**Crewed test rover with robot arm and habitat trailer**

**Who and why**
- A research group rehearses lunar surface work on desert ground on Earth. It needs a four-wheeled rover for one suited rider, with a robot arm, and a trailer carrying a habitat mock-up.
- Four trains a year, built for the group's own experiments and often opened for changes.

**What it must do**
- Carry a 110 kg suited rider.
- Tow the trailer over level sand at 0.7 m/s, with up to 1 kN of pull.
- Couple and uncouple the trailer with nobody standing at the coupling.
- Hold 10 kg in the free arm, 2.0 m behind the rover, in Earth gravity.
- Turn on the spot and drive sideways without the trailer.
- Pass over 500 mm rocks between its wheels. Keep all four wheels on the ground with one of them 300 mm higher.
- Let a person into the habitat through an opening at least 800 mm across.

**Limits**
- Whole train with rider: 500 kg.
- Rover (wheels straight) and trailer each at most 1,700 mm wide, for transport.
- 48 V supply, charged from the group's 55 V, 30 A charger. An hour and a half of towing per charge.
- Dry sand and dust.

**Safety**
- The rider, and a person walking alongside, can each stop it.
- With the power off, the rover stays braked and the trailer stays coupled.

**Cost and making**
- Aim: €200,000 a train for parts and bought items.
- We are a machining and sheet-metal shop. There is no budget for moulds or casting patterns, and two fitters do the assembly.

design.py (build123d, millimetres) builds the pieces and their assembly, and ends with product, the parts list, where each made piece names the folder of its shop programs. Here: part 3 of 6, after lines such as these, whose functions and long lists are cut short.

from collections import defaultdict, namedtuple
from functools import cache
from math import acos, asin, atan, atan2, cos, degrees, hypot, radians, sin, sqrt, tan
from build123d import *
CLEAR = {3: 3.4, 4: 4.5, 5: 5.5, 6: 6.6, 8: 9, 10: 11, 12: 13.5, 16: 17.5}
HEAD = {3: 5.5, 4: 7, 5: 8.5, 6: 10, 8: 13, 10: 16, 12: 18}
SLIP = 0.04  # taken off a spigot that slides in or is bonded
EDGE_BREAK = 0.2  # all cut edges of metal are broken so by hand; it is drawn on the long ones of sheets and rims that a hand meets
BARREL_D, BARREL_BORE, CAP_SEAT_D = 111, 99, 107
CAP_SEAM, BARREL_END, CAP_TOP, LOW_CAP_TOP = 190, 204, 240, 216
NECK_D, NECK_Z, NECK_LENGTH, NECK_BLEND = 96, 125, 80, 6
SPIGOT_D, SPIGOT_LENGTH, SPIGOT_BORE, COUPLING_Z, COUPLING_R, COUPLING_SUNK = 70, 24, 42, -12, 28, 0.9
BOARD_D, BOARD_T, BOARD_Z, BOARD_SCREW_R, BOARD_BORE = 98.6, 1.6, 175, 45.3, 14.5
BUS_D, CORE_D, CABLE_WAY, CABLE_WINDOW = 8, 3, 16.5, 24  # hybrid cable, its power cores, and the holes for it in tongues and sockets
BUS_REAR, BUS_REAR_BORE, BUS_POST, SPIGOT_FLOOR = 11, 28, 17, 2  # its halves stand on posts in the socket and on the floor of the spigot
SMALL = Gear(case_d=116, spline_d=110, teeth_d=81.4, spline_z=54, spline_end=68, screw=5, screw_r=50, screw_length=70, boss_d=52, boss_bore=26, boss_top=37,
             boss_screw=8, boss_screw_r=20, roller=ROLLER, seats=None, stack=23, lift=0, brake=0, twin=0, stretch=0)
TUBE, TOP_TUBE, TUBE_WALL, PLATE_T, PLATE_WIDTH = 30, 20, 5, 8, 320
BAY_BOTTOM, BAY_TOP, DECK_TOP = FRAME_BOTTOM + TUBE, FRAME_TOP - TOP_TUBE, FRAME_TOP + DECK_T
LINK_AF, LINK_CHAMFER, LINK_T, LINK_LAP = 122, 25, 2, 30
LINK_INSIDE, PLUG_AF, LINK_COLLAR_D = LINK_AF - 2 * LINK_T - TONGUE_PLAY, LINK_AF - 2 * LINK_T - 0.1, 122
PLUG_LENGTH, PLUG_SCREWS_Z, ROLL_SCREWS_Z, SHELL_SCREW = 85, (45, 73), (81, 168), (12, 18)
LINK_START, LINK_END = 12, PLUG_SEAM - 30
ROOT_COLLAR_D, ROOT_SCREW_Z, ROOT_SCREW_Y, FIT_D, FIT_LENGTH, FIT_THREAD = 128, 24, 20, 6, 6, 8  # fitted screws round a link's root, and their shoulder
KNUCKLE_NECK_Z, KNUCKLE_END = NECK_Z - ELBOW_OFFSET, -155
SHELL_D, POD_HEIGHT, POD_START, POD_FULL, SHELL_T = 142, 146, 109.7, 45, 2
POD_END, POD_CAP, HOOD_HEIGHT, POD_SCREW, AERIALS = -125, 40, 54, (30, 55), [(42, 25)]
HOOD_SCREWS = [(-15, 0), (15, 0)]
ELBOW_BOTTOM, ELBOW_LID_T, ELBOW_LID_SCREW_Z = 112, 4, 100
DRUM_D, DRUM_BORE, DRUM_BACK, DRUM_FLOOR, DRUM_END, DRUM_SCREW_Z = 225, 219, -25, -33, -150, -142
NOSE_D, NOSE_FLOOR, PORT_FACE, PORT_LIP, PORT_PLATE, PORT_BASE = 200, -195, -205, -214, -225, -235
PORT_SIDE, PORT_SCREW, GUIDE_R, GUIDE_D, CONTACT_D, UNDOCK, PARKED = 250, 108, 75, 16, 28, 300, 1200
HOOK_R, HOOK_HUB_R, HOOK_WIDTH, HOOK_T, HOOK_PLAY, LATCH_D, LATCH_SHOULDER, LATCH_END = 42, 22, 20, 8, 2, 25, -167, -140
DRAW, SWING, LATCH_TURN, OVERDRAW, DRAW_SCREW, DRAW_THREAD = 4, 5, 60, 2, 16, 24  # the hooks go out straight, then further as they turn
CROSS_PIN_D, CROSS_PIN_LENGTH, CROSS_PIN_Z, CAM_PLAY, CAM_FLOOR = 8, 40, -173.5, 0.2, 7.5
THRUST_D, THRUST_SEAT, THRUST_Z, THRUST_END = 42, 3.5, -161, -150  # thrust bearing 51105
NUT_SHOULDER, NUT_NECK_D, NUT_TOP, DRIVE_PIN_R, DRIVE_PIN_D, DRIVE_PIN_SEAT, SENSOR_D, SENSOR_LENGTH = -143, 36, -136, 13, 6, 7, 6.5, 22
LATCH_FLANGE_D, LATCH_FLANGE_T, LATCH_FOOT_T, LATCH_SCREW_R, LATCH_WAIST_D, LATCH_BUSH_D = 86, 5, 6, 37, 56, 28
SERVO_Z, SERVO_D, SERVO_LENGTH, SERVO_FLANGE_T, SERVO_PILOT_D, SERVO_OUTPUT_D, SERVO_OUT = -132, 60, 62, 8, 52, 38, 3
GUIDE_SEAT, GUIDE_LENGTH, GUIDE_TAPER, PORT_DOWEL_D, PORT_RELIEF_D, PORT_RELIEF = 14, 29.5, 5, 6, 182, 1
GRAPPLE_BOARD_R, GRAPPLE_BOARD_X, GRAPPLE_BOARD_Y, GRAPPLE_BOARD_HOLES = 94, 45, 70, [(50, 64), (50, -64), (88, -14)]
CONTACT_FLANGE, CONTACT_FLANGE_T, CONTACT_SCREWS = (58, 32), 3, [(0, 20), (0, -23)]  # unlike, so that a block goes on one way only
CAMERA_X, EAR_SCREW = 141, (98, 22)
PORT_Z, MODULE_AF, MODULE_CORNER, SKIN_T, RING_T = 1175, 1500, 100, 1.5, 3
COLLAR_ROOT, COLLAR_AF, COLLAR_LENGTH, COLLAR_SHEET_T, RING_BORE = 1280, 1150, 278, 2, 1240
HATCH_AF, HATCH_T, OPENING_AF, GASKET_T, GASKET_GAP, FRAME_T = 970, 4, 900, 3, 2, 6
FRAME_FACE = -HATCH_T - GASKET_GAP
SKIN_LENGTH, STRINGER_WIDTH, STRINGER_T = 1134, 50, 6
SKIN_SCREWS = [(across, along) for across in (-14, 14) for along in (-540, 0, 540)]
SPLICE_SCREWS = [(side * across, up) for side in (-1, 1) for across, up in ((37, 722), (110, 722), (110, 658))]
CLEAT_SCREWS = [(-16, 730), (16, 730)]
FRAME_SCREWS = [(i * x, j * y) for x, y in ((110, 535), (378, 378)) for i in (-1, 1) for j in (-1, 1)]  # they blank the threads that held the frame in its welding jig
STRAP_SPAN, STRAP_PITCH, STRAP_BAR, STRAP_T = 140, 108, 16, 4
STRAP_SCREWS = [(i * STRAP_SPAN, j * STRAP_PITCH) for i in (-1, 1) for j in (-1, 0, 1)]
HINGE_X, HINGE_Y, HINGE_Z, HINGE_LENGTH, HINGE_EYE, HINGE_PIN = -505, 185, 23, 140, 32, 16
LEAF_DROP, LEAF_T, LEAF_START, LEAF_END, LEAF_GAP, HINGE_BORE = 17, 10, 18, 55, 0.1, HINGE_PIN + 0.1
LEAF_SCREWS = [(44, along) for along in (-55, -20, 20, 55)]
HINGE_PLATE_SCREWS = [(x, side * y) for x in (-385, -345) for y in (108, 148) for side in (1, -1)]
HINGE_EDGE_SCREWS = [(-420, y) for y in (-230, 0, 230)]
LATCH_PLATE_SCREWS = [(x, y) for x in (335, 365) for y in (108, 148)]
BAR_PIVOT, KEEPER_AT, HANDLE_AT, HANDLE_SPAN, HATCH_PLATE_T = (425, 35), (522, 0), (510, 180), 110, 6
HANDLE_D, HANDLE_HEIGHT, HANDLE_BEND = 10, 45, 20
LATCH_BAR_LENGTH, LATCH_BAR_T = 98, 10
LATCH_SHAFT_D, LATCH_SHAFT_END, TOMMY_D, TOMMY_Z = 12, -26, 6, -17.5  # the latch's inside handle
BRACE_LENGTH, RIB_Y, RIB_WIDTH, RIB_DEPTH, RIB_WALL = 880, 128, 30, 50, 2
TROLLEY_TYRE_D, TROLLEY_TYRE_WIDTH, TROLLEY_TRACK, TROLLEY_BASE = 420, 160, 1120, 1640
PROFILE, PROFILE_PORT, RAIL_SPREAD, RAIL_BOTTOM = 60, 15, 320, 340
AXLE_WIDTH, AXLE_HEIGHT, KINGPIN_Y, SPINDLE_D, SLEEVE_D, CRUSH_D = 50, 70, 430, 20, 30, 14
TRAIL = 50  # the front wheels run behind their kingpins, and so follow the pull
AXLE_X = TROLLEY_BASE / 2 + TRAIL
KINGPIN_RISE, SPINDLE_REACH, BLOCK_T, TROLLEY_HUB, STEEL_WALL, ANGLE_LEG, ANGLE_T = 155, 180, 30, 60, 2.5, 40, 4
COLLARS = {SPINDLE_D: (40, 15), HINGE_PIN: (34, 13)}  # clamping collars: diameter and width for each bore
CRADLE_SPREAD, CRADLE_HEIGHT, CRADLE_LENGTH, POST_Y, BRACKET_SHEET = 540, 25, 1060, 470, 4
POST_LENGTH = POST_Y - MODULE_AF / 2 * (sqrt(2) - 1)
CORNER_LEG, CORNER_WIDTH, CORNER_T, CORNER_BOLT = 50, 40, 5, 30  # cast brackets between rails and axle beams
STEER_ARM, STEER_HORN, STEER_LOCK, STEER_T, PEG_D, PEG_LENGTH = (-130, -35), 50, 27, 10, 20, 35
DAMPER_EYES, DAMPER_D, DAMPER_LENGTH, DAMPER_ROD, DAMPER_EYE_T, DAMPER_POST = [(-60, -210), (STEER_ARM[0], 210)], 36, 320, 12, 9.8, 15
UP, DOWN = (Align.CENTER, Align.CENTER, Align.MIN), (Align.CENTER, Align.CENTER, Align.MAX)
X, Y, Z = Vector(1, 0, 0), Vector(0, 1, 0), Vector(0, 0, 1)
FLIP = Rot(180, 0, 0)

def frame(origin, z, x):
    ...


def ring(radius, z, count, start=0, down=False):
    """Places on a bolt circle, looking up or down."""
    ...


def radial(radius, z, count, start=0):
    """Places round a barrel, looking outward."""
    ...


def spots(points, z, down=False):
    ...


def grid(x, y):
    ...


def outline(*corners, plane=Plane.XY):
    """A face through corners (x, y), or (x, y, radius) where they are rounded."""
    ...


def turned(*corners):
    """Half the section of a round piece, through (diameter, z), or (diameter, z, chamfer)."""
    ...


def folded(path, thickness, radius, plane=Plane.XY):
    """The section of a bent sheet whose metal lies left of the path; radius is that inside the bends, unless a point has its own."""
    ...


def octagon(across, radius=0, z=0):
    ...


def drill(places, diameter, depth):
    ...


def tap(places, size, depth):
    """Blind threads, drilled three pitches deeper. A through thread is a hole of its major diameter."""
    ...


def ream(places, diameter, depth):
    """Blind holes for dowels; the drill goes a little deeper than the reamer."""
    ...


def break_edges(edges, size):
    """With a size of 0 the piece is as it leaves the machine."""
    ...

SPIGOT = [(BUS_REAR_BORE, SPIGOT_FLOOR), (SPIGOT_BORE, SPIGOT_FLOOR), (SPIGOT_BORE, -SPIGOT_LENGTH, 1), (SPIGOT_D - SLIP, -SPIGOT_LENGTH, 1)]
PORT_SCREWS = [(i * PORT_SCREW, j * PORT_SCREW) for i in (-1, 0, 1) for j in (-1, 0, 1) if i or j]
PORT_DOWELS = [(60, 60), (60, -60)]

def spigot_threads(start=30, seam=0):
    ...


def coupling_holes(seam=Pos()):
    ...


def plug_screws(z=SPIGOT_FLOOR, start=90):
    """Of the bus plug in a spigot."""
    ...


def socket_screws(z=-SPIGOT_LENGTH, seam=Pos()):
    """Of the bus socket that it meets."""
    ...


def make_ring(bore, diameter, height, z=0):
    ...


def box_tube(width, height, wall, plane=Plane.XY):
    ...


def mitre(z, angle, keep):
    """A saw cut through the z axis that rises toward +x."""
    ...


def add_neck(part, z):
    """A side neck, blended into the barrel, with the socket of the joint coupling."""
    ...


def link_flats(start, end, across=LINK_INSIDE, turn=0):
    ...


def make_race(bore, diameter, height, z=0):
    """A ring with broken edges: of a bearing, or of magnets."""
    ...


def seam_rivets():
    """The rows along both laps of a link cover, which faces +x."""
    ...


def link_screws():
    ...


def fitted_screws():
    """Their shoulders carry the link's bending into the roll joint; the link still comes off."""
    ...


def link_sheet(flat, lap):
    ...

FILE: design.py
def make_link_cover(edge_break=EDGE_BREAK):
    with BuildPart() as part:
        extrude(link_sheet(LINK_AF / 2 - LINK_CHAMFER, LINK_LAP), LINK_END - LINK_START)
        break_edges([edge for edge in part.edges() if abs(edge.length - LINK_T) > 0.01], edge_break)
        drill(seam_rivets(), 3.3, LINK_T)
        drill(link_screws(), CLEAR[5], LINK_T)
        drill(fitted_screws(), FIT_D, LINK_T)
    return part.part


def make_link_side():
    """Its lips lie under the laps of both covers."""
    with BuildPart() as part:
        extrude(link_sheet(LINK_AF / 2 - LINK_CHAMFER - LINK_T * sqrt(2), LINK_LAP), LINK_END - LINK_START)
        drill([Rot(0, 0, turn) * place for turn in (90, -90) for place in seam_rivets() if place.position.Y * turn < 0], 3.3, 3 * LINK_T)
        drill(link_screws(), CLEAR[5], LINK_T)
        drill(fitted_screws(), FIT_D, LINK_T)
    return part.part


def shell_screws(radius):
    return [place * Pos(0, side * SHELL_SCREW[0], 0) for place in radial(radius, SHELL_SCREW[1], 2) for side in (1, -1)]


def make_link_plug():
    """Closes a link at the elbow; its flats are bedded in epoxy on the sheets, and screwed"""
    with BuildPart() as part:
        revolve(turned(*SPIGOT, (SPIGOT_D - SLIP, 1), (LINK_COLLAR_D, 1, 1), (LINK_COLLAR_D, PLUG_LENGTH, 1), (104, PLUG_LENGTH, 1), (104, 9),
                       (BUS_REAR_BORE, 9, 0.5)), Axis.Z)
        link_flats(0, PLUG_LENGTH, PLUG_AF)
        spigot_threads()
        drill(plug_screws(), 3, 10)
        drill([place for z in PLUG_SCREWS_Z for place in radial(PLUG_AF / 2, z, 4)] + shell_screws(PLUG_AF / 2), 5, 12)
    return part.part


def make_elbow_knuckle():
    """Sits on the elbow's output, inside the lower shells"""
    with BuildPart() as part:
        revolve(turned((0, 0), (NECK_D, 0, 0.5), (NECK_D, -SPIGOT_LENGTH), (BARREL_D, -SPIGOT_LENGTH, 2), (BARREL_D, KNUCKLE_END), (0, KNUCKLE_END)).rotate(Axis.Z, 180), Axis.Z)
        seam = add_neck(part, KNUCKLE_NECK_Z)
        revolve(turned((0, 0), (SPIGOT_D + 1, 0), (SPIGOT_D, -0.5), (SPIGOT_D, -SPIGOT_LENGTH), (CABLE_WINDOW, -SPIGOT_LENGTH), (CABLE_WINDOW, -32),
                       (BARREL_BORE, -32), (BARREL_BORE, KNUCKLE_END), (0, KNUCKLE_END)).rotate(Axis.Z, 180), Axis.Z, mode=Mode.SUBTRACT)
        drill([seam], CABLE_WINDOW, NECK_LENGTH / 2)
        drill(socket_screws(), 3, 10)
        tap(socket_screws(seam=seam), 3, 6.5)
        coupling_holes()
    return part.part


def pod_section(x, height, wall):
    y, z, cut = LINK_AF / 2 - wall, height / 2 - wall, LINK_CHAMFER - wall * (2 - sqrt(2))
    half = [(y, cut - z), (y, z - cut), (y - cut, z), (cut - y, z)]
    return outline(*half, *[(-u, -v) for u, v in half], plane=Plane.YZ.offset(x))


def pod(wall):
    """The elbow's cover along the link: it swells from the link's section to its full height."""
    sections = ((POD_START, LINK_AF), (NECK_LENGTH + 6, LINK_AF), (POD_FULL, POD_HEIGHT), (POD_END + 5 * wall, POD_HEIGHT))
    return [pod_section(x, height, wall) for x, height in sections]


POD_FACE = frame((POD_END, 0, 0), -X, Y)


def elbow_lid_screws():
    return radial(SHELL_D / 2, ELBOW_LID_SCREW_Z, 8, 22.5)


def make_elbow_shell(height, lidded=False, access=False):
    """Half a cover, split along the link's axis; its barrel rises to that height."""
    with BuildPart() as part:
        loft(pod(0), ruled=True)
        revolve(outline((0, 0), (SHELL_D / 2, 0), (SHELL_D / 2, height, 1), (0, height), plane=Plane.XZ), Axis.Z)
        loft(pod(SHELL_T), ruled=True, mode=Mode.SUBTRACT)
        revolve(turned((0, 0), (SHELL_D - 2 * SHELL_T, 0), (SHELL_D - 2 * SHELL_T, height - 4, 4), (0, height - 4)), Axis.Z, mode=Mode.SUBTRACT)
        if lidded:
            drill([Pos(0, 0, height)], SHELL_D - 2 * SHELL_T, 10)
            drill(elbow_lid_screws(), 4, 3)
        else:
            drill([Pos(0, 0, height)], SMALL.case_d + 2, 5)
        if access:
            drill(radial(SHELL_D / 2, height + COUPLING_Z, 6, 30), 19, 16)  # to the coupling screws
        split(bisect_by=Plane.XY.offset(0.15))
        with BuildSketch(Plane(POD_FACE)):
            RectangleRounded(76, 86, 8)
        extrude(amount=-12, mode=Mode.SUBTRACT)
        drill([POD_FACE * place for place in spots(grid(*POD_SCREW), 0)], 2.8, 12)
        drill(spots([(NECK_LENGTH + SHELL_SCREW[1], side * SHELL_SCREW[0]) for side in (1, -1)], LINK_AF / 2), CLEAR[5], 3)
    return part.part


SHELLS = {"upper top": (80,), "upper bottom": (NECK_Z - 2,), "lower top": (-KNUCKLE_NECK_Z, False, True), "lower bottom": (ELBOW_BOTTOM - ELBOW_LID_T, True)}
HOOD_BOTTOM = NECK_Z + 80.5


def make_elbow_lid():
    """Closes the elbow's lower barrel, over the forearm's plug."""
    seat, seam = SHELL_D - 2 * SHELL_T - 0.4, ELBOW_BOTTOM - ELBOW_LID_T
    with BuildPart() as part:
        revolve(turned((0, ELBOW_BOTTOM), (SHELL_D, ELBOW_BOTTOM, 2), (SHELL_D, seam), (seat, seam), (seat, seam - 14, 1), (seat - 20, seam - 14),
                       (seat - 20, seam), (0, seam)), Axis.Z)
        drill(elbow_lid_screws(), 2.8, 14)
    return part.part

def make_elbow_hood():
    """The black, ribbed cap over the elbow's drive."""
    top = CAP_SEAM + HOOD_HEIGHT + 6
    with BuildPart() as part:
        revolve(outline((0, CAP_TOP), (0, top), (73, top, 12), (73, HOOD_BOTTOM), (69, HOOD_BOTTOM), (69, top - 4, 8), (25, top - 4), (25, CAP_TOP),
                        plane=Plane.XZ), Axis.Z)
        add(make_ring(BARREL_D + 0.4, BARREL_D + 5, 16, top - 19))
        with Locations(*ring(73, HOOD_BOTTOM + 6, 24)):
            Box(3, 6, 24, align=UP, mode=Mode.SUBTRACT)
        drill(spots(HOOD_SCREWS, top), CLEAR[4], top - CAP_TOP)
        drill(spots(HOOD_SCREWS, top), 9, top - CAP_TOP - 4)
    return part.part


def make_pod_cap():
    """A black end cap; the arm's computer lies behind the lower one."""
    with BuildPart() as part:
        with BuildSketch():
            RectangleRounded(LINK_AF - 6, POD_HEIGHT, 42)
        extrude(amount=POD_CAP)
        fillet(part.edges().group_by(Axis.Z)[-1], 8)
        with BuildSketch():
            RectangleRounded(LINK_AF - 14, POD_HEIGHT - 8, 38)
            with Locations(*grid(*POD_SCREW)):
                Circle(8, mode=Mode.SUBTRACT)
        extrude(amount=POD_CAP - 5, mode=Mode.SUBTRACT)
        drill(spots(grid(*POD_SCREW), POD_CAP), 4, POD_CAP)
        drill(spots(grid(*POD_SCREW), POD_CAP), 9, POD_CAP - 6)
        drill(spots(AERIALS, POD_CAP), 6.5, 5)  # for the aerial, or a vent
    return part.part


def make_pod_module():
    with BuildPart() as part:
        Box(56, 76, 24, align=DOWN)
    return part.part


def make_warning_tag():
    with BuildPart() as part:
        extrude(outline((-10, 0), (10, 0), (-8, 65, 5), (-30, 60, 5), plane=Plane.XZ), 2, both=True)
    return part.part


def make_aerial(length):
    with BuildPart() as part:
        revolve(turned((0, -8), (6.4, -8), (6.4, 0), (14, 0), (12, length, 2), (0, length)), Axis.Z)
    return part.part


# ---------------------------------------------------------------- Grapple and port

EAR_SCREWS = [(EAR_SCREW[0], side * EAR_SCREW[1]) for side in (1, -1)]
CAMERA_SCREWS = [(CAMERA_X, -14), (CAMERA_X, 14)]
GUIDES = [(0, GUIDE_R), (0, -GUIDE_R)]
CAMERA_LEAD_Z = -90
CONTACT = Pos(-GUIDE_R, 0, PORT_FACE)
DRUM_BACK_SCREWS = ring(100, DRUM_BACK, 6, 30)  # they blank the threads for further cameras and lamps
LATCH_SENSOR = radial(THRUST_D / 2 + 0.1, CROSS_PIN_Z, 1, -90)[0]  # it sees the cross pin's end only with the hooks turned and drawn in


def latch_foot_screws(z):
    return ring(LATCH_SCREW_R, z, 4, 45)


def servo_screws(z):
    return ring(LATCH_SCREW_R, z, 4)


def drive_pins(z, down=False):
    return ring(DRIVE_PIN_R, z, 3, down=down)


def make_grapple_drum():
    with BuildPart() as part:
        revolve(turned((SPIGOT_D, 0, 0.5), (NECK_D, 0, 0.5), (NECK_D, -23.5), (125, -23.5, 0.5), (125, DRUM_BACK), (DRUM_D, DRUM_BACK, 3), (DRUM_D, DRUM_END, 0.5),
                       (DRUM_BORE, DRUM_END, 0.5), (DRUM_BORE, DRUM_FLOOR), (CABLE_WINDOW, DRUM_FLOOR), (CABLE_WINDOW, -SPIGOT_LENGTH),
                       (SPIGOT_D, -SPIGOT_LENGTH)), Axis.Z)
        coupling_holes()
        drill(radial(DRUM_D / 2, DRUM_SCREW_Z, 8, 22.5), CLEAR[5], 4)
        drill(radial(DRUM_D / 2, CAMERA_LEAD_Z, 1), 9, 4)  # camera lead
        drill(spots(EAR_SCREWS, DRUM_BACK) + DRUM_BACK_SCREWS, 5, DRUM_BACK - DRUM_FLOOR)
        drill(socket_screws(), 3, 10)
    return part.part


def make_grapple_nose():
    top, bore = DRUM_END + 16, NOSE_D - 6
    with BuildPart() as part:
        revolve(turned((LATCH_BUSH_D, PORT_FACE), (NOSE_D, PORT_FACE, 3), (NOSE_D, DRUM_END - 3), (DRUM_D, DRUM_END - 3, 1), (DRUM_D, DRUM_END), (DRUM_BORE - 0.1, DRUM_END),
                       (DRUM_BORE - 0.1, top, 1), (bore, top, 1), (bore, NOSE_FLOOR), (LATCH_BUSH_D, NOSE_FLOOR, 0.5)), Axis.Z)
        drill(radial(DRUM_BORE / 2, DRUM_SCREW_Z, 8, 22.5), 5, 14)
        drill(spots(GUIDES, NOSE_FLOOR), GUIDE_SEAT, 10)
        drill(spots([(-GUIDE_R, 0)], NOSE_FLOOR), CONTACT_D, 10)
        drill([CONTACT * place for place in spots(CONTACT_SCREWS, 0, down=True)], 4, 10)
        drill(latch_foot_screws(NOSE_FLOOR), 5, 10)
        drill(spots(GRAPPLE_BOARD_HOLES, NOSE_FLOOR), 3, 10)
    return part.part


def make_guide_pin():
    """Its tapered nose has centred the grapple to within the hooks' play before they reach the port; the pair carries the joint's torque"""
    with BuildPart() as part:
        revolve(turned((0, 9.8), (GUIDE_SEAT - SLIP, 9.8, 0.5), (GUIDE_SEAT - SLIP, 0), (GUIDE_D - 0.1, 0), (GUIDE_D - 0.1, GUIDE_TAPER - GUIDE_LENGTH),
                       (7, -GUIDE_LENGTH), (0, -GUIDE_LENGTH)), Axis.Z)
        tap([Pos(0, 0, 9.8)], 6, 12)
    return part.part


def hooks(play, turn, z):
    with BuildSketch(Plane.XY.offset(z)) as sketch:
        Circle(HOOK_HUB_R + play)
        with PolarLocations(HOOK_R / 2, 3, turn):
            RectangleRounded(HOOK_R + 2 * play, HOOK_WIDTH + 2 * play, 5 + play)
        fillet([v for v in sketch.vertices() if abs(hypot(v.X, v.Y) - HOOK_HUB_R - play) < 0.01 and abs(v.Y) > 0.01], 6 - play)
    return sketch.sketch


def make_latch():
    """Three hooks that pass the port's lip, turn behind it and are drawn back onto it by the thread on their stem"""
    with BuildPart() as part:
        extrude(hooks(0, 0, PORT_LIP), -HOOK_T)
        revolve(turned((0, PORT_LIP), (LATCH_D - SLIP, PORT_LIP), (LATCH_D - SLIP, LATCH_SHOULDER, 0.8), (DRAW_SCREW, LATCH_SHOULDER), (DRAW_SCREW, LATCH_END, 1.2),
                       (0, LATCH_END)), Axis.Z)
        fillet(part.edges().filter_by(GeomType.CIRCLE).sort_by_distance((LATCH_D / 2, 0, PORT_LIP))[0], 3)
        drill(radial(LATCH_D / 2, CROSS_PIN_Z, 1, 90), CROSS_PIN_D, LATCH_D)
    return part.part


PIN_SWEEP = [diameter / 2 * sin(radians(LATCH_TURN / 2)) for diameter in (LATCH_D, CROSS_PIN_LENGTH)]
RAMP_SLOPE = atan(SWING / sum(PIN_SWEEP))
RAMP_Z, RAMP_WIDTH = CROSS_PIN_Z - DRAW - SWING / 2, CROSS_PIN_D + (PIN_SWEEP[1] - PIN_SWEEP[0]) * sin(RAMP_SLOPE)
# The two legs of a cam slot, each seen along the cross pin in its middle: turn, both ends (across, z), and width. Their walls are flat, not helical
CAM_LEGS = [(0, [(0, CROSS_PIN_Z + OVERDRAW), (0, CROSS_PIN_Z - DRAW)], CROSS_PIN_D + CAM_PLAY),
            (LATCH_TURN / 2, [(side * PIN_SWEEP[1] * cos(RAMP_SLOPE), RAMP_Z - side * PIN_SWEEP[1] * sin(RAMP_SLOPE)) for side in (-1, 1)], RAMP_WIDTH)]


def make_latch_collar():
    """The cam of a swing clamp. Its two slots turn the cross pin as the latch moves, so that the hooks can't be drawn in until they lie behind the lip.
    It carries the thrust bearing, and brings the pull onto the nose"""
    outside, foot, bush = THRUST_D - SLIP, NOSE_FLOOR + LATCH_FLANGE_T, LATCH_D + 10.2
    with BuildPart() as part:
        revolve(turned((bush, NOSE_FLOOR, 0.3), (LATCH_FLANGE_D, NOSE_FLOOR, 0.5), (LATCH_FLANGE_D, foot, 0.5), (outside, foot), (outside, THRUST_Z, 0.5),
                       (LATCH_D + SLIP, THRUST_Z, 0.3), (LATCH_D + SLIP, NOSE_FLOOR + 2, 0.5), (bush, NOSE_FLOOR + 2)), Axis.Z)
        for turn, (start, end), width in CAM_LEGS:
            with BuildSketch(*[Plane.XZ.rotated((0, 0, turn + half)).offset(CAM_FLOOR) for half in (0, 180)]):
                SlotCenterPoint((Vector(start) + Vector(end)) / 2, end, width)
            extrude(amount=THRUST_D / 2, mode=Mode.SUBTRACT)
        drill(latch_foot_screws(foot), CLEAR[5], LATCH_FLANGE_T)
    return part.part


def make_draw_nut():
    """The servo turns it by three pins, which are pressed into it on the bench. Its 24 N m on the greased, self-locking M16 thread clamp nose and port
    with 14.8 kN at a friction of 0.15 (11.8 kN at 0.2), which keeps them shut up to 1430 (1140) N m"""
    pilot, head = LATCH_D - SLIP, THRUST_D - 0.4
    with BuildPart() as part:
        revolve(turned((DRAW_SCREW, THRUST_Z - 1), (pilot, THRUST_Z - 1, 0.5), (pilot, THRUST_END), (head, THRUST_END, 0.3), (head, NUT_SHOULDER, 0.3),
                       (NUT_NECK_D, NUT_SHOULDER), (NUT_NECK_D, NUT_TOP, 0.5), (DRAW_SCREW, NUT_TOP)), Axis.Z)
        ream(drive_pins(NUT_TOP), DRIVE_PIN_D, DRIVE_PIN_SEAT)
    return part.part


def make_latch_housing():
    """Carries the servo and shuts the grease in. Its lip holds the draw nut down when that pushes the hooks out"""
    foot, lip, neck = NOSE_FLOOR + LATCH_FLANGE_T, NUT_SHOULDER + 0.2, NUT_NECK_D + 0.4
    under, recess = SERVO_Z - SERVO_FLANGE_T, SERVO_Z - SERVO_OUT - 0.5
    with BuildPart() as part:
        revolve(turned((THRUST_D + SLIP, foot, 0.8), (LATCH_FLANGE_D, foot, 0.5), (LATCH_FLANGE_D, foot + LATCH_FOOT_T), (LATCH_WAIST_D, foot + LATCH_FOOT_T),
                       (LATCH_WAIST_D, under), (LATCH_FLANGE_D, under), (LATCH_FLANGE_D, SERVO_Z, 0.5), (SERVO_PILOT_D, SERVO_Z, 0.5), (SERVO_PILOT_D, recess),
                       (neck, recess), (neck, lip, 0.3), (THRUST_D + SLIP, lip)), Axis.Z)
        drill(latch_foot_screws(foot + LATCH_FOOT_T), CLEAR[5], LATCH_FOOT_T)
        drill(latch_foot_screws(SERVO_Z), HEAD[5] + 0.5, SERVO_FLANGE_T)
        drill(servo_screws(SERVO_Z), 5, SERVO_FLANGE_T)
        drill([LATCH_SENSOR * Pos(0, 0, 10)], SENSOR_D + 0.1, 12)
    return part.part


def make_latch_servo():
    with BuildPart() as part:
        top, pilot, bore = SERVO_Z + SERVO_FLANGE_T, SERVO_Z - SERVO_OUT + 0.5, SERVO_OUTPUT_D + 0.1
        revolve(turned((0, top), (bore, top), (bore, pilot), (SERVO_PILOT_D - SLIP, pilot, 0.5), (SERVO_PILOT_D - SLIP, SERVO_Z), (LATCH_FLANGE_D, SERVO_Z, 0.5),
                       (LATCH_FLANGE_D, top, 0.5), (SERVO_D, top), (SERVO_D, SERVO_Z + SERVO_LENGTH, 2), (0, SERVO_Z + SERVO_LENGTH)), Axis.Z)
        drill(servo_screws(top), CLEAR[5], SERVO_FLANGE_T)
    return part.part


def make_latch_servo_output():
    """Its holes slip over the draw nut's pins"""
    with BuildPart() as part:
        with Locations((0, 0, SERVO_Z - SERVO_OUT)):
            Cylinder(SERVO_OUTPUT_D / 2, SERVO_OUT + SERVO_FLANGE_T - 0.1, align=UP)
        drill(drive_pins(SERVO_Z - SERVO_OUT, down=True), DRIVE_PIN_D + 0.2, 10)
    return part.part


def make_latch_sensor():
    with BuildPart() as part:
        Cylinder(SENSOR_D / 2, SENSOR_LENGTH, align=UP)
    return part.part


def make_grapple_board():
    """Lies on the nose's floor, beside the latch"""
    with BuildPart() as part:
        with BuildSketch():
            Circle(GRAPPLE_BOARD_R)
            with Locations((GRAPPLE_BOARD_X, 0)):
                Rectangle(GRAPPLE_BOARD_R, 2 * GRAPPLE_BOARD_Y, align=(Align.MIN, Align.CENTER), mode=Mode.INTERSECT)
        extrude(amount=BOARD_T)
        drill(spots(GRAPPLE_BOARD_HOLES, BOARD_T), 3.2, BOARD_T)
    return part.part


def make_contact_block(depth):
    """Mates on z = 0; its flange sets that depth. The two pilot contacts in its middle lie deep, so that they close last and open first."""
    with BuildPart() as part:
        revolve(turned((0, 0), (CONTACT_D - 0.1, 0, 0.5), (CONTACT_D - 0.1, 20), (0, 20)), Axis.Z)
        with BuildSketch(Plane.XY.offset(depth)):
            SlotOverall(*CONTACT_FLANGE, rotation=90)
        extrude(amount=CONTACT_FLANGE_T)
        drill(spots(CONTACT_SCREWS, depth + CONTACT_FLANGE_T), CLEAR[4], CONTACT_FLANGE_T)
        drill(ring(10, 0, 8, down=True), 3, 0.5)
        drill(ring(2.5, 0, 2, down=True), 2, 2)
    return part.part


def make_camera_ear():
    with BuildPart() as part:
        extrude(outline((82, -42, 5), (104, -42, 5), (118, -28, 10), (170, -28, 8), (170, 28, 8), (118, 28, 10), (104, 42, 5), (82, 42, 5)), 4)
        drill(spots(EAR_SCREWS + CAMERA_SCREWS, 4), CLEAR[5], 4)
    return part.part


def make_grapple_camera():
    with BuildPart() as part:
        with BuildSketch():
            with Locations((CAMERA_X, 0)):
                RectangleRounded(55, 58, 8)
        extrude(amount=-100)
        with Locations((CAMERA_X, 0, -100)):
            Cylinder(20, 12, align=DOWN)
        drill(spots(CAMERA_SCREWS, 0), 5, 10)
    return part.part


def make_port():
    """Its face is relieved, so that the clamp bears on the rim alone"""
    with BuildPart() as part:
        with BuildSketch(Plane.XY.offset(PORT_BASE)):
            RectangleRounded(PORT_SIDE, PORT_SIDE, 12)
        extrude(amount=PORT_PLATE - PORT_BASE)
        with Locations((0, 0, PORT_FACE)):
            Cylinder(NOSE_D / 2, PORT_FACE - PORT_PLATE, align=DOWN)
        drill([Pos(0, 0, PORT_BASE) * FLIP], 110, PORT_LIP - PORT_BASE)
        drill([Pos(0, 0, PORT_FACE)], PORT_RELIEF_D, PORT_RELIEF)
        extrude(hooks(HOOK_PLAY, LATCH_TURN, PORT_FACE), -12, mode=Mode.SUBTRACT)
        drill(spots(GUIDES, PORT_FACE), GUIDE_D, 30)
        drill(spots([(-GUIDE_R, 0)], PORT_FACE), CONTACT_D, 30)
        with BuildSketch(Plane.XY.offset(PORT_BASE)):
            with Locations((-GUIDE_R, 0)):
                SlotOverall(*[size + 2 for size in CONTACT_FLANGE], rotation=90)
        extrude(amount=PORT_LIP - PORT_BASE, mode=Mode.SUBTRACT)
        drill([CONTACT * FLIP * place for place in spots(CONTACT_SCREWS, 0, down=True)], 4, 10)
        ream(spots(PORT_DOWELS, PORT_BASE, down=True), PORT_DOWEL_D, 8)
        drill(spots(PORT_SCREWS, PORT_PLATE), CLEAR[6], 10)
    return part.part


# ---------------------------------------------------------------- Module

def skin_screws(face):
    """On one of the eight faces, counted from +x."""
    return [Rot(0, 0, 45 * face) * frame((MODULE_AF / 2, across, along), X, Z) for across, along in SKIN_SCREWS]


def make_skin_panel(edge_break=EDGE_BREAK):
    """One face and half of each neighbour."""
    half = MODULE_AF / 2
    side = half * tan(radians(22.5))
    lean = (side - 0.5) / sqrt(2)
    with BuildPart() as part:
        extrude(folded([(half - lean, -side - lean), (half, -side), (half, side), (half - lean, side + lean)], SKIN_T, MODULE_CORNER - SKIN_T),
                SKIN_LENGTH / 2 - 0.3, both=True)
        break_edges([edge for edge in part.edges() if edge.length > 2 * SKIN_T], edge_break)
        drill([place for face in (-1, 0, 1) for place in skin_screws(face)], CLEAR[5], SKIN_T)
    return part.part


def make_stringer():
    with BuildPart() as part:
        Box(STRINGER_T, STRINGER_WIDTH, SKIN_LENGTH)
        drill([frame((STRINGER_T / 2, across, along), X, Z) for across, along in SKIN_SCREWS], 5, STRINGER_T)
    return part.part


def ring_screws(face):
    """On one of the ring's eight sides, counted from +y."""
    return [Rot(0, 0, 45 * face) * place for place in spots(CLEAT_SCREWS if face % 2 else SPLICE_SCREWS, RING_T)]


def make_ring_half(edge_break=EDGE_BREAK):
    with BuildPart() as part:
        extrude(octagon(MODULE_AF, MODULE_CORNER), RING_T)
        extrude(octagon(RING_BORE, MODULE_CORNER), RING_T, mode=Mode.SUBTRACT)
        split(bisect_by=Plane.YZ.offset(0.5))
        break_edges(part.edges().filter_by(Plane.XY), edge_break)
        drill([place for face in range(8) for place in ring_screws(face) if place.position.X > 0], CLEAR[5], RING_T)
    return part.part


def make_ring_splice():
    """Behind each seam of a ring, and as a stiffener behind its upright sides"""
    half = [(119, 733, 4), (119, 649, 4), (101, 649, 4), (101, 713, 4)]
    with BuildPart() as part:
        extrude(outline(*half, *[(-x, y, r) for x, y, r in half[::-1]]), STRINGER_T)
        drill(spots(SPLICE_SCREWS, STRINGER_T), 5, STRINGER_T)
    return part.part


def make_ring_cleat():
    """Ties the ring to a stringer on each slope"""
    stringer = MODULE_AF / 2 - SKIN_T - STRINGER_T
    with BuildPart() as part:
        extrude(outline((-25, 720, 4), (25, 720, 4), (25, stringer), (-25, stringer)), STRINGER_T)
        drill(spots(CLEAT_SCREWS, STRINGER_T), 5, STRINGER_T)
    return part.part


COLLAR_SLOPE = atan((COLLAR_ROOT - COLLAR_AF) / 2 / COLLAR_LENGTH)
STRAP = Rot(0, 0, 45) * frame(((COLLAR_ROOT + COLLAR_AF) / 4, 0, COLLAR_LENGTH / 2), (cos(COLLAR_SLOPE), 0, sin(COLLAR_SLOPE)), Y)


def collar_quarter():
    """The outer faces of a quarter of the tapered collar."""
    past, start = 50, COLLAR_SHEET_T * sin(COLLAR_SLOPE)
    with BuildPart() as part:
        extrude(octagon(COLLAR_ROOT + 2 * past * tan(COLLAR_SLOPE), z=-past), COLLAR_LENGTH + 2 * past, taper=degrees(COLLAR_SLOPE))
        fillet(part.edges().group_by(Axis.Z)[1], MODULE_CORNER)
        extrude(outline((0.7, 0), (1000.7, -1000), (1000.7, 1000), plane=Plane.XY.offset(start)), COLLAR_LENGTH - start, mode=Mode.INTERSECT)
    return [face for face in part.faces() if 0.1 < face.normal_at().Z < 0.5]


def make_collar_panel():
    with BuildPart() as part:
        add(Solid.thicken(Shell(collar_quarter()), -COLLAR_SHEET_T))
        drill([Rot(0, 0, turn) * STRAP * place for turn in (0, -90) for place in spots(STRAP_SCREWS, 1)], CLEAR[5], 2 * COLLAR_SHEET_T)
    return part.part


def make_collar_strap():
    """A frame whose middle bar lies behind a seam of the collar"""
    with BuildPart() as part:
        with BuildSketch():
            RectangleRounded(2 * STRAP_SPAN + STRAP_BAR, 2 * STRAP_PITCH + STRAP_BAR, 4)
            with Locations((-STRAP_SPAN / 2, 0), (STRAP_SPAN / 2, 0)):
                RectangleRounded(STRAP_SPAN - STRAP_BAR, 2 * STRAP_PITCH - STRAP_BAR, 8, mode=Mode.SUBTRACT)
        extrude(amount=STRAP_T)
        drill(spots(STRAP_SCREWS, STRAP_T), 5, STRAP_T)
    return part.part


def leaf_screws(side):
    """In the module's front view: side is 1 for the leaves on the hatch and -1 for those on its frame."""
    return [(HINGE_X + side * across, y + along) for y in (HINGE_Y, -HINGE_Y) for across, along in LEAF_SCREWS]


KEEPER_SCREWS = [(KEEPER_AT[0] + x, KEEPER_AT[1] + 8) for x in (-10, 10)]
HANDLE_SCREWS = [(HANDLE_AT[0], HANDLE_AT[1] + side * HANDLE_SPAN / 2) for side in (1, -1)]
HATCH_DOWELS = [(y, x) for x, y in PORT_DOWELS]
BAR_STOP = (BAR_PIVOT[0] - 16.25, BAR_PIVOT[1] + 45)


def make_hatch_frame(edge_break=EDGE_BREAK):
    with BuildPart() as part:
        extrude(octagon(COLLAR_AF, MODULE_CORNER), FRAME_T)
        extrude(octagon(OPENING_AF, 60), FRAME_T, mode=Mode.SUBTRACT)
        break_edges(part.edges().filter_by(Plane.XY), edge_break)
        drill(spots(leaf_screws(-1) + KEEPER_SCREWS + FRAME_SCREWS, FRAME_T), 5, FRAME_T)
    return part.part


def make_end_plate(edge_break=EDGE_BREAK):
    """Closes the rear collar"""
    with BuildPart() as part:
        extrude(octagon(COLLAR_AF, MODULE_CORNER), COLLAR_SHEET_T)
        break_edges(part.edges().filter_by(Plane.XY), edge_break)
    return part.part


def make_hatch_gasket():
    """Soft foam against dust; the shut hatch squeezes it by a third"""
    with BuildPart() as part:
        extrude(octagon(OPENING_AF + 32, 68), GASKET_T)
        extrude(octagon(OPENING_AF + 16, 60), GASKET_T, mode=Mode.SUBTRACT)
    return part.part


def make_hatch(edge_break=EDGE_BREAK):
    with BuildPart() as part:
        extrude(octagon(HATCH_AF, 70), HATCH_T)
        break_edges(part.edges().filter_by(Plane.XY), edge_break)
        drill(spots(PORT_SCREWS, HATCH_T), CLEAR[6], HATCH_T)
        drill(spots(HATCH_DOWELS, HATCH_T), PORT_DOWEL_D + 0.2, HATCH_T)
        drill(spots(HINGE_PLATE_SCREWS + LATCH_PLATE_SCREWS, HATCH_T), CLEAR[5], HATCH_T)
        drill(spots(HINGE_EDGE_SCREWS, HATCH_T), 5, HATCH_T)
        drill(spots([BAR_PIVOT], HATCH_T), CLEAR[LATCH_SHAFT_D], HATCH_T)
    return part.part


def make_hatch_brace():
    """Takes the pull from the port to the hinges and the latch"""
    with BuildPart() as part:
        with BuildSketch():
            RectangleRounded(BRACE_LENGTH, 320, 12)
            with Locations((-265, 0), (265, 0)):
                RectangleRounded(270, 190, 20, mode=Mode.SUBTRACT)
            RectangleRounded(180, 180, 20, mode=Mode.SUBTRACT)
        extrude(amount=PLATE_T)
        drill(spots(PORT_SCREWS, PLATE_T), 6, PLATE_T)
        drill(spots(HINGE_PLATE_SCREWS + LATCH_PLATE_SCREWS, PLATE_T), 5, PLATE_T)
        drill(spots(HINGE_EDGE_SCREWS[1:2], PLATE_T), CLEAR[8], PLATE_T)  # round that screw's tip
        with Locations((BAR_PIVOT[0] + 10, BAR_PIVOT[1])):
            Box(42, 22, 3 * PLATE_T, mode=Mode.SUBTRACT)  # round the latch's sleeve
    return part.part


def make_hatch_rib():
    """Two are welded along the brace. Under 1 kN of pull the hatch then lifts by half the gasket's squeeze"""
    with BuildPart() as part:
        extrude(box_tube(RIB_WIDTH, RIB_DEPTH, RIB_WALL, Plane.YZ), BRACE_LENGTH / 2 - 5, both=True)
    return part.part


def make_hinge_plate(edge_break=EDGE_BREAK):
    half = [(-485, 258, 4), (-405, 258, 12), (-405, 165, 8), (-328, 165, 12), (-328, 91, 12), (-405, 91, 8)]
    with BuildPart() as part:
        extrude(outline(*half, *[(x, -y, r) for x, y, r in half[::-1]]), HATCH_PLATE_T)
        break_edges(part.edges().filter_by(Plane.XY), edge_break)
        drill(spots(HINGE_PLATE_SCREWS + HINGE_EDGE_SCREWS, HATCH_PLATE_T), CLEAR[5], HATCH_PLATE_T)
        drill(spots(leaf_screws(1), HATCH_PLATE_T), 5, HATCH_PLATE_T)
    return part.part


def make_hinge_pad():
    with BuildPart() as part:
        extrude(outline((24, -70, 2), (62, -70, 2), (62, 70, 2), (24, 70, 2)), 12)
        drill(spots(LEAF_SCREWS, 12), CLEAR[5], 12)
    return part.part


def make_hinge_leaf():
    """The pin runs along y; the eye takes one half of the leaf's length."""
    eye, top = HINGE_EYE / 2, LEAF_T - LEAF_DROP
    with BuildPart() as part:
        extrude(outline((LEAF_START, -LEAF_DROP), (LEAF_END, -LEAF_DROP), (LEAF_END, top), (LEAF_START, top), plane=Plane.XZ), HINGE_LENGTH / 2, both=True)
        with BuildSketch(Plane.XZ.offset(-HINGE_LENGTH / 2)):
            Circle(eye)
            add(outline((0, -eye), (LEAF_START, -LEAF_DROP), (LEAF_END, -LEAF_DROP), (LEAF_END, top), (32, top, 11), (20, eye, 6), (0, eye)))
            Circle(HINGE_BORE / 2, mode=Mode.SUBTRACT)
        extrude(amount=HINGE_LENGTH / 2 - LEAF_GAP)
        drill(spots(LEAF_SCREWS, top), CLEAR[5], LEAF_T)
    return part.part


HATCH_SWING = 90 + degrees(atan((LEAF_DROP - LEAF_T) / LEAF_START) + acos(HINGE_EYE / 2 / hypot(LEAF_START, LEAF_DROP - LEAF_T)))
HINGE_ROD = 2 * HINGE_Y + HINGE_LENGTH + 30


def make_hinge_rod():
    with BuildPart() as part:
        Cylinder(HINGE_PIN / 2, HINGE_ROD)
    return part.part


def make_latch_plate():
    with BuildPart() as part:
        extrude(outline((400, 5, 8), (483, 5, 4), (483, 100, 6), (535, 100, 10), (535, 258, 10), (385, 258, 10), (385, 165, 8), (318, 165, 12),
                        (318, 91, 12), (400, 91, 8)), HATCH_PLATE_T)
        drill(spots(LATCH_PLATE_SCREWS + HANDLE_SCREWS, HATCH_PLATE_T), CLEAR[5], HATCH_PLATE_T)
        drill(spots([BAR_PIVOT], HATCH_PLATE_T), LATCH_SHAFT_D + 0.3, HATCH_PLATE_T)
        drill(spots([BAR_STOP], HATCH_PLATE_T), 5, HATCH_PLATE_T)
    return part.part


def make_latch_bar():
    with BuildPart() as part:
        with BuildSketch():
            with Locations((LATCH_BAR_LENGTH / 2, 0)):
                SlotCenterToCenter(LATCH_BAR_LENGTH, 24)
            Circle(16)
            Circle(LATCH_SHAFT_D / 2 + 0.1, mode=Mode.SUBTRACT)
        extrude(amount=LATCH_BAR_T)
    return part.part


def make_latch_shaft():
    """Goes through the hatch; a cross pin in its end opens the latch from inside"""
    with BuildPart() as part:
        with Locations((0, 0, LATCH_SHAFT_END)):
            Cylinder(LATCH_SHAFT_D / 2, HATCH_PLATE_T + LATCH_BAR_T - LATCH_SHAFT_END, align=UP)
        drill(radial(LATCH_SHAFT_D / 2, TOMMY_Z, 1, 90), TOMMY_D, LATCH_SHAFT_D)
    return part.part


KEEPER_HEIGHT, KEEPER_MOUTH, LOCK_Y, LOCK_TRAVEL = 29, 60, 51, 20


def make_keeper():
    """The latch bar drops behind its lip, whose ramp draws the hatch onto the gasket. For towing, a thumb screw over the bar locks it in"""
    rest, back, lip = BAR_PIVOT[1] - 12, HATCH_PLATE_T - FRAME_FACE - 1, HATCH_PLATE_T - FRAME_FACE + LATCH_BAR_T + 0.1
    with BuildPart() as part:
        extrude(outline((-4, 0), (KEEPER_MOUTH, 0), (KEEPER_MOUTH, back), (rest, back), (rest, lip), (rest + 22, lip), (KEEPER_MOUTH, lip + 2.5),
                        (KEEPER_MOUTH, KEEPER_HEIGHT), (-4, KEEPER_HEIGHT), plane=Plane.YZ), 20, both=True)
        drill(spots([(-10, 8), (10, 8)], KEEPER_HEIGHT), CLEAR[5], KEEPER_HEIGHT)
        drill([Pos(0, LOCK_Y, KEEPER_HEIGHT)], CLEAR[6], KEEPER_HEIGHT - lip)
        drill([Pos(0, LOCK_Y, back)], 6, back)
    return part.part


HANDLE_PATH = [(-HANDLE_SPAN / 2, 0), (-HANDLE_SPAN / 2, HANDLE_HEIGHT), (HANDLE_SPAN / 2, HANDLE_HEIGHT), (HANDLE_SPAN / 2, 0)]


def make_handle():
    half = HANDLE_SPAN / 2
    with BuildPart() as part:
        with BuildLine(Plane.YZ):
            FilletPolyline(*HANDLE_PATH, radius=HANDLE_BEND)
        with BuildSketch():
            with Locations((0, -half)):
                Circle(HANDLE_D / 2)
        sweep()
        tap(spots([(0, -half), (0, half)], 0, down=True), 5, 10)
    return part.part


# ---------------------------------------------------------------- Trolley

def slotted_profile(plane=Plane.XY):
    """60 x 60 with two slots a side, four screw ports and a hollow core."""
    half = PROFILE / 2
    with BuildSketch(plane) as sketch:
        RectangleRounded(PROFILE, PROFILE, 2)
        with Locations(*[Rot(0, 0, 90 * k) * Pos(half, y) for k in range(4) for y in (-PROFILE_PORT, PROFILE_PORT)]):
            Polygon((1, -4), (1, 4), (-2, 4), (-2, 8), (-4.5, 8), (-8.5, 4), (-8.5, -4), (-4.5, -8), (-2, -8), (-2, -4), align=None, mode=Mode.SUBTRACT)
        with Locations(*grid(PROFILE_PORT, PROFILE_PORT)):
            Circle(3.4, mode=Mode.SUBTRACT)
        for turn in (0, 90):
            Rectangle(54, 9, rotation=turn, mode=Mode.SUBTRACT)
            Rectangle(38, 17, rotation=turn, mode=Mode.SUBTRACT)
    return sketch.sketch


CLIP_X = CRADLE_SPREAD + PROFILE / 2 + 24


def make_trolley_rail():
    with BuildPart() as part:
        extrude(slotted_profile(Plane.YZ), AXLE_X + AXLE_WIDTH / 2, both=True)
        drill(spots([(side * x, 0) for side in (1, -1) for x in (CRADLE_SPREAD, CLIP_X)], PROFILE / 2), 8.5, PROFILE)
        drill([frame((side * AXLE_X, PROFILE / 2, CORNER_BOLT - PROFILE / 2), Y, X) for side in (1, -1)], 8.5, PROFILE)
    return part.part


POST_BOLTS_Z = (65, 105)


def make_cradle_post():
    with BuildPart() as part:
        extrude(slotted_profile(), POST_LENGTH + PROFILE)
        mitre(POST_LENGTH, 45, Keep.BOTTOM)
        drill(spots(grid(PROFILE_PORT, PROFILE_PORT), 0, down=True), 8, 20)
        drill([frame((PROFILE / 2, 0, z), X, Z) for z in POST_BOLTS_Z], 8.5, PROFILE)
    return part.part


def make_cradle_bracket():
    """Ties a post to the module's lower slope; it has the post's origin."""
    side, knee = PROFILE / 2, POST_LENGTH + PROFILE / 2
    to_post = Pos(-POST_Y, 0, MODULE_AF / 2) * Rot(90, 0, 0)
    with BuildPart() as part:
        extrude(folded([(side + 52, knee + 52), (side, knee), (side, 45)], BRACKET_SHEET, 5, Plane.XZ), PROFILE / 2, both=True)
        drill([frame((side + BRACKET_SHEET, 0, z), X, Z) for z in POST_BOLTS_Z], CLEAR[8], BRACKET_SHEET)
        drill([to_post * place * Pos(0, 0, 5) for place in skin_screws(-1) if abs(place.position.Z) < 1], CLEAR[5], 6)
    return part.part


def make_cradle_bar():
    with BuildPart() as part:
        Box(CRADLE_LENGTH, PROFILE, CRADLE_HEIGHT)
        holes = [(side * RAIL_SPREAD, 0) for side in (1, -1)] + [(side * POST_Y + x, y) for side in (1, -1) for x, y in grid(PROFILE_PORT, PROFILE_PORT)]
        drill(spots(holes, CRADLE_HEIGHT / 2), CLEAR[8], CRADLE_HEIGHT)
    return part.part


def make_stop_angle():
    with BuildPart() as part:
        extrude(outline((0, 0), (ANGLE_LEG, 0), (ANGLE_LEG, ANGLE_T), (ANGLE_T, ANGLE_T), (ANGLE_T, ANGLE_LEG), (0, ANGLE_LEG), plane=Plane.YZ), 25, both=True)
        drill([Pos(0, 24, ANGLE_T)], CLEAR[8], ANGLE_T)
    return part.part


CORNER_FEET = [(0, y + side * (PROFILE / 2 + CORNER_BOLT)) for y in (-RAIL_SPREAD, RAIL_SPREAD) for side in (-1, 1)]

def make_corner_bracket():
    """Its foot runs along y, from the corner between rail and axle beam."""
    inside = CORNER_WIDTH - 2 * CORNER_T
    with BuildPart() as part:
        extrude(outline((0, 0), (CORNER_LEG, 0), (CORNER_LEG, CORNER_T), (CORNER_T, CORNER_LEG), (0, CORNER_LEG), plane=Plane.YZ), CORNER_WIDTH / 2, both=True)
        with Locations((0, CORNER_T, CORNER_T)):
            Box(inside, CORNER_LEG, CORNER_LEG, align=(Align.CENTER, Align.MIN, Align.MIN), mode=Mode.SUBTRACT)
        drill([Pos(0, CORNER_BOLT, CORNER_T), frame((0, CORNER_T, CORNER_BOLT), Y, X)], CLEAR[8], CORNER_T)
    return part.part


def make_axle_beam():
    with BuildPart() as part:
        extrude(box_tube(AXLE_WIDTH, AXLE_HEIGHT, STEEL_WALL, Plane.YZ), KINGPIN_Y + 25, both=True)
        bolts = spots([(y, x) for x, y in CORNER_FEET], AXLE_HEIGHT / 2)
        drill(bolts, CRUSH_D, AXLE_HEIGHT)
        with Locations(*bolts):
            Cone(CRUSH_D / 2 - 1, CRUSH_D / 2 + 1.5, 2.5, align=DOWN, mode=Mode.SUBTRACT)  # for a weld that is dressed flush
        drill(spots([(-KINGPIN_Y, 0), (KINGPIN_Y, 0)], AXLE_HEIGHT / 2), SLEEVE_D, AXLE_HEIGHT)
    return part.part


def make_crush_tube():
    """Takes the squeeze of a bracket's bolt inside the axle beam"""
    return make_ring(CLEAR[8], CRUSH_D, AXLE_HEIGHT)


SLEEVE_LENGTH = AXLE_HEIGHT + 6
SLEEVE_BOTTOM = RAIL_BOTTOM - AXLE_HEIGHT - 3


def make_kingpin_sleeve(bore=SPINDLE_D + 0.3):
    """The rear kingpins are welded into theirs. The front ones turn in two dry bushes, whose flanges take the weight"""
    with BuildPart() as part:
        revolve(turned((bore, 0, 0.5), (SLEEVE_D - 0.1, 0, 0.5), (SLEEVE_D - 0.1, SLEEVE_LENGTH, 0.5), (bore, SLEEVE_LENGTH, 0.5)), Axis.Z)
    return part.part


BLOCK_TOP = SLEEVE_BOTTOM - STEER_T - TROLLEY_TYRE_D / 2


def make_spindle_block():
    """Joins a kingpin to its wheel's spindle; the origin lies on the kingpin, as high as the spindle."""
    half = BLOCK_T / 2
    with BuildPart() as part:
        extrude(outline((half, -half), (half, BLOCK_TOP), (-TRAIL - half, BLOCK_TOP), (-TRAIL - half, -half), plane=Plane.XZ), half, both=True)
        drill([Pos(0, 0, BLOCK_TOP), frame((-TRAIL, half, 0), Y, X)], SPINDLE_D, BLOCK_TOP + half)
    return part.part


def make_spindle(reach):
    """A kingpin, or a wheel's spindle."""
    with BuildPart() as part:
        with Locations((0, 0, reach)):
            Cylinder(SPINDLE_D / 2, reach + BLOCK_T / 2, align=DOWN)
    return part.part


HORN_ANGLE = acos((AXLE_WIDTH + PEG_D) / 2 / STEER_HORN) - radians(STEER_LOCK)
HORN = (STEER_HORN * cos(HORN_ANGLE), STEER_HORN * sin(HORN_ANGLE))


def make_steering_arm():
    """Reaches back to the tie rod; the peg in its horn meets the axle beam at full lock"""
    peg = (HORN[0], -HORN[1])
    with BuildPart() as part:
        with BuildSketch():
            Circle(22)
            for end, width in ((STEER_ARM, 26), (peg, 2 * PEG_D)):
                SlotCenterPoint((end[0] / 2, end[1] / 2), end, width)
        extrude(amount=STEER_T)
        Hole(SPINDLE_D / 2 + 0.1)
        drill(spots([STEER_ARM], STEER_T), 6, STEER_T)
        drill(spots([peg], STEER_T), PEG_D + 0.2, STEER_T)
    return part.part


def make_stop_peg():
    """Welded into the horn. 1 kN of drag on one wheel bends it with 45 MPa"""
    with BuildPart() as part:
        Cylinder(PEG_D / 2, PEG_LENGTH, align=UP)
    return part.part


TIE_LENGTH, TIE_T = 2 * (KINGPIN_Y + STEER_ARM[1]), 8


def make_tie_rod(edge_break=EDGE_BREAK):
    with BuildPart() as part:
        with BuildSketch():
            SlotCenterToCenter(TIE_LENGTH, 26)
        extrude(amount=TIE_T)
        break_edges(part.edges().filter_by(Plane.XY), edge_break)
        drill(spots([(-TIE_LENGTH / 2, 0), (TIE_LENGTH / 2, 0)], TIE_T), 8.3, TIE_T)
    return part.part


DAMPER_Z = SLEEVE_BOTTOM + TIE_T + DAMPER_POST
DAMPER_WAY = Vector(DAMPER_EYES[1]) - Vector(DAMPER_EYES[0])


def make_damper_lug():
    """Welded to the back of the front axle beam; the origin lies on its thread"""
    root = -AXLE_WIDTH / 2 - DAMPER_EYES[0][0]
    with BuildPart() as part:
        extrude(outline((root, -25), (root, 25), (-14, 14, 8), (-14, -14, 8)), STEER_T)
        Hole(3)
    return part.part


def make_damper_post():
    """Welded onto the tie rod"""
    return make_ring(6, PEG_D, DAMPER_POST)


def damper_eye(x):
    with Locations((x, 0, 0)):
        Cylinder(13, DAMPER_EYE_T)
        Hole(4.05)


def make_damper_tube():
    """Lies along x, from its eye. Its spring sets the front wheels straight, and its oil keeps a stone or rut from throwing them to lock"""
    with BuildPart() as part:
        with Locations(Plane.YZ):
            Cylinder(4.5, 40, align=UP)
        with Locations(Plane.YZ.offset(40)):
            Cylinder(DAMPER_D / 2, DAMPER_LENGTH - 40, align=UP)
        drill([frame((DAMPER_LENGTH, 0, 0), X, Y)], DAMPER_ROD + 0.1, DAMPER_LENGTH - 50)
        damper_eye(0)
    return part.part


def make_damper_rod():
    """It has the tube's origin; piston and spring are left out"""
    eye = DAMPER_WAY.length
    with BuildPart() as part:
        with Locations(Plane.YZ.offset(eye)):
            Cylinder(4.5, 20, align=DOWN)
        with Locations(Plane.YZ.offset(eye - 20)):
            Cylinder(DAMPER_ROD / 2, 260, align=DOWN)
        damper_eye(eye)
    return part.part


def collar_screw(bore):
    diameter, width = COLLARS[bore]
    return frame(((bore + diameter) / 4 + 0.5, 4, width / 2), Y, X)


def make_shaft_collar(bore):
    diameter, width = COLLARS[bore]
    with BuildPart() as part:
        add(make_race(bore, diameter, width))
        with Locations((diameter / 2, 0, 0)):
            Box(diameter, 1.6, 3 * width, mode=Mode.SUBTRACT)
        drill([collar_screw(bore) * FLIP], 8.8, diameter)
        drill([collar_screw(bore)], CLEAR[5], 4)
        drill([collar_screw(bore)], 5, diameter)
    return part.part


def make_trolley_rim():
    hub = TROLLEY_HUB / 2
    half = [(SPINDLE_D + 0.1, hub), (46, hub), (46, 14), (110, 14), (130, 3), (186, 3), (199, 40), (199, 66), (232, 66), (232, 63), (203, 63)]
    with BuildPart() as part:
        revolve(turned(*half, *[(d, -z) for d, z in half[::-1]]), Axis.Z)
        with Locations(Pos(78, 0, 0) * Rot(0, -15, 0)):
            Cylinder(5, 45, align=UP)  # valve
    return part.part


def make_trolley_tyre():
    tread, side = TROLLEY_TYRE_D / 2, TROLLEY_TYRE_WIDTH / 2
    half = [(tread - 12, side - 8, 30), (128, side - 8), (101.5, 50), (101.5, 63), (117, 63), (130, side, 20), (tread, side, 40)]
    with BuildPart() as part:
        revolve(outline(*half, *[(r, -z, *blend) for r, z, *blend in half[::-1]], plane=Plane.XZ), Axis.Z)
        for z in (-38, -13, 13, 38):
            add(make_ring(TROLLEY_TYRE_D - 12, TROLLEY_TYRE_D + 2, 5, z - 2.5), mode=Mode.SUBTRACT)
        with Locations(*[place for k, z in enumerate((-51, -25.5, 0, 25.5, 51)) for place in ring(tread, z, 36, 2.5 + 5 * (k % 2))]):
            Box(10, 7, 25, mode=Mode.SUBTRACT)
    return part.part


# ---------------------------------------------------------------- The rider, whom the rover carries

HEAD_AT, HANDS_AT, HELMET_R, SOLE_DROP = Vector(425, 0, 1800), Vector(610, 0, 1365), 180, 170
ELBOWS = [Vector(300, side * 270, 1385) for side in (-1, 1)]
WRISTS = [Vector(500, side * 135, 1372) for side in (-1, 1)]
ANKLES = [Vector(620, side * 140, 610) for side in (-1, 1)]
TRUNK = [(DECK_TOP, 300, 150, 195), (1130, 285, 175, 225), (1330, 270, 165, 215), (1520, 290, 170, 225), (1640, 320, 135, 195), (1730, 365, 105, 120)]  # z, x, half depth, half width


def limb(start, end, start_r, end_r):
    """A padded sleeve, rounded at its start."""
    start, end = Vector(start), Vector(end)
    length = (end - start).length
    with BuildPart() as part:
        revolve(outline((0, -start_r), (start_r, -start_r, 0.9 * start_r), (1.03 * start_r, length / 2), (end_r, length, 15), (0, length), plane=Plane.XZ), Axis.Z)
    return Plane(start, z_dir=end - start) * part.part


def visor_place():
    return Location(Plane(HEAD_AT, z_dir=(1, -0.12, -0.3))) * Pos(0, 0, 85)
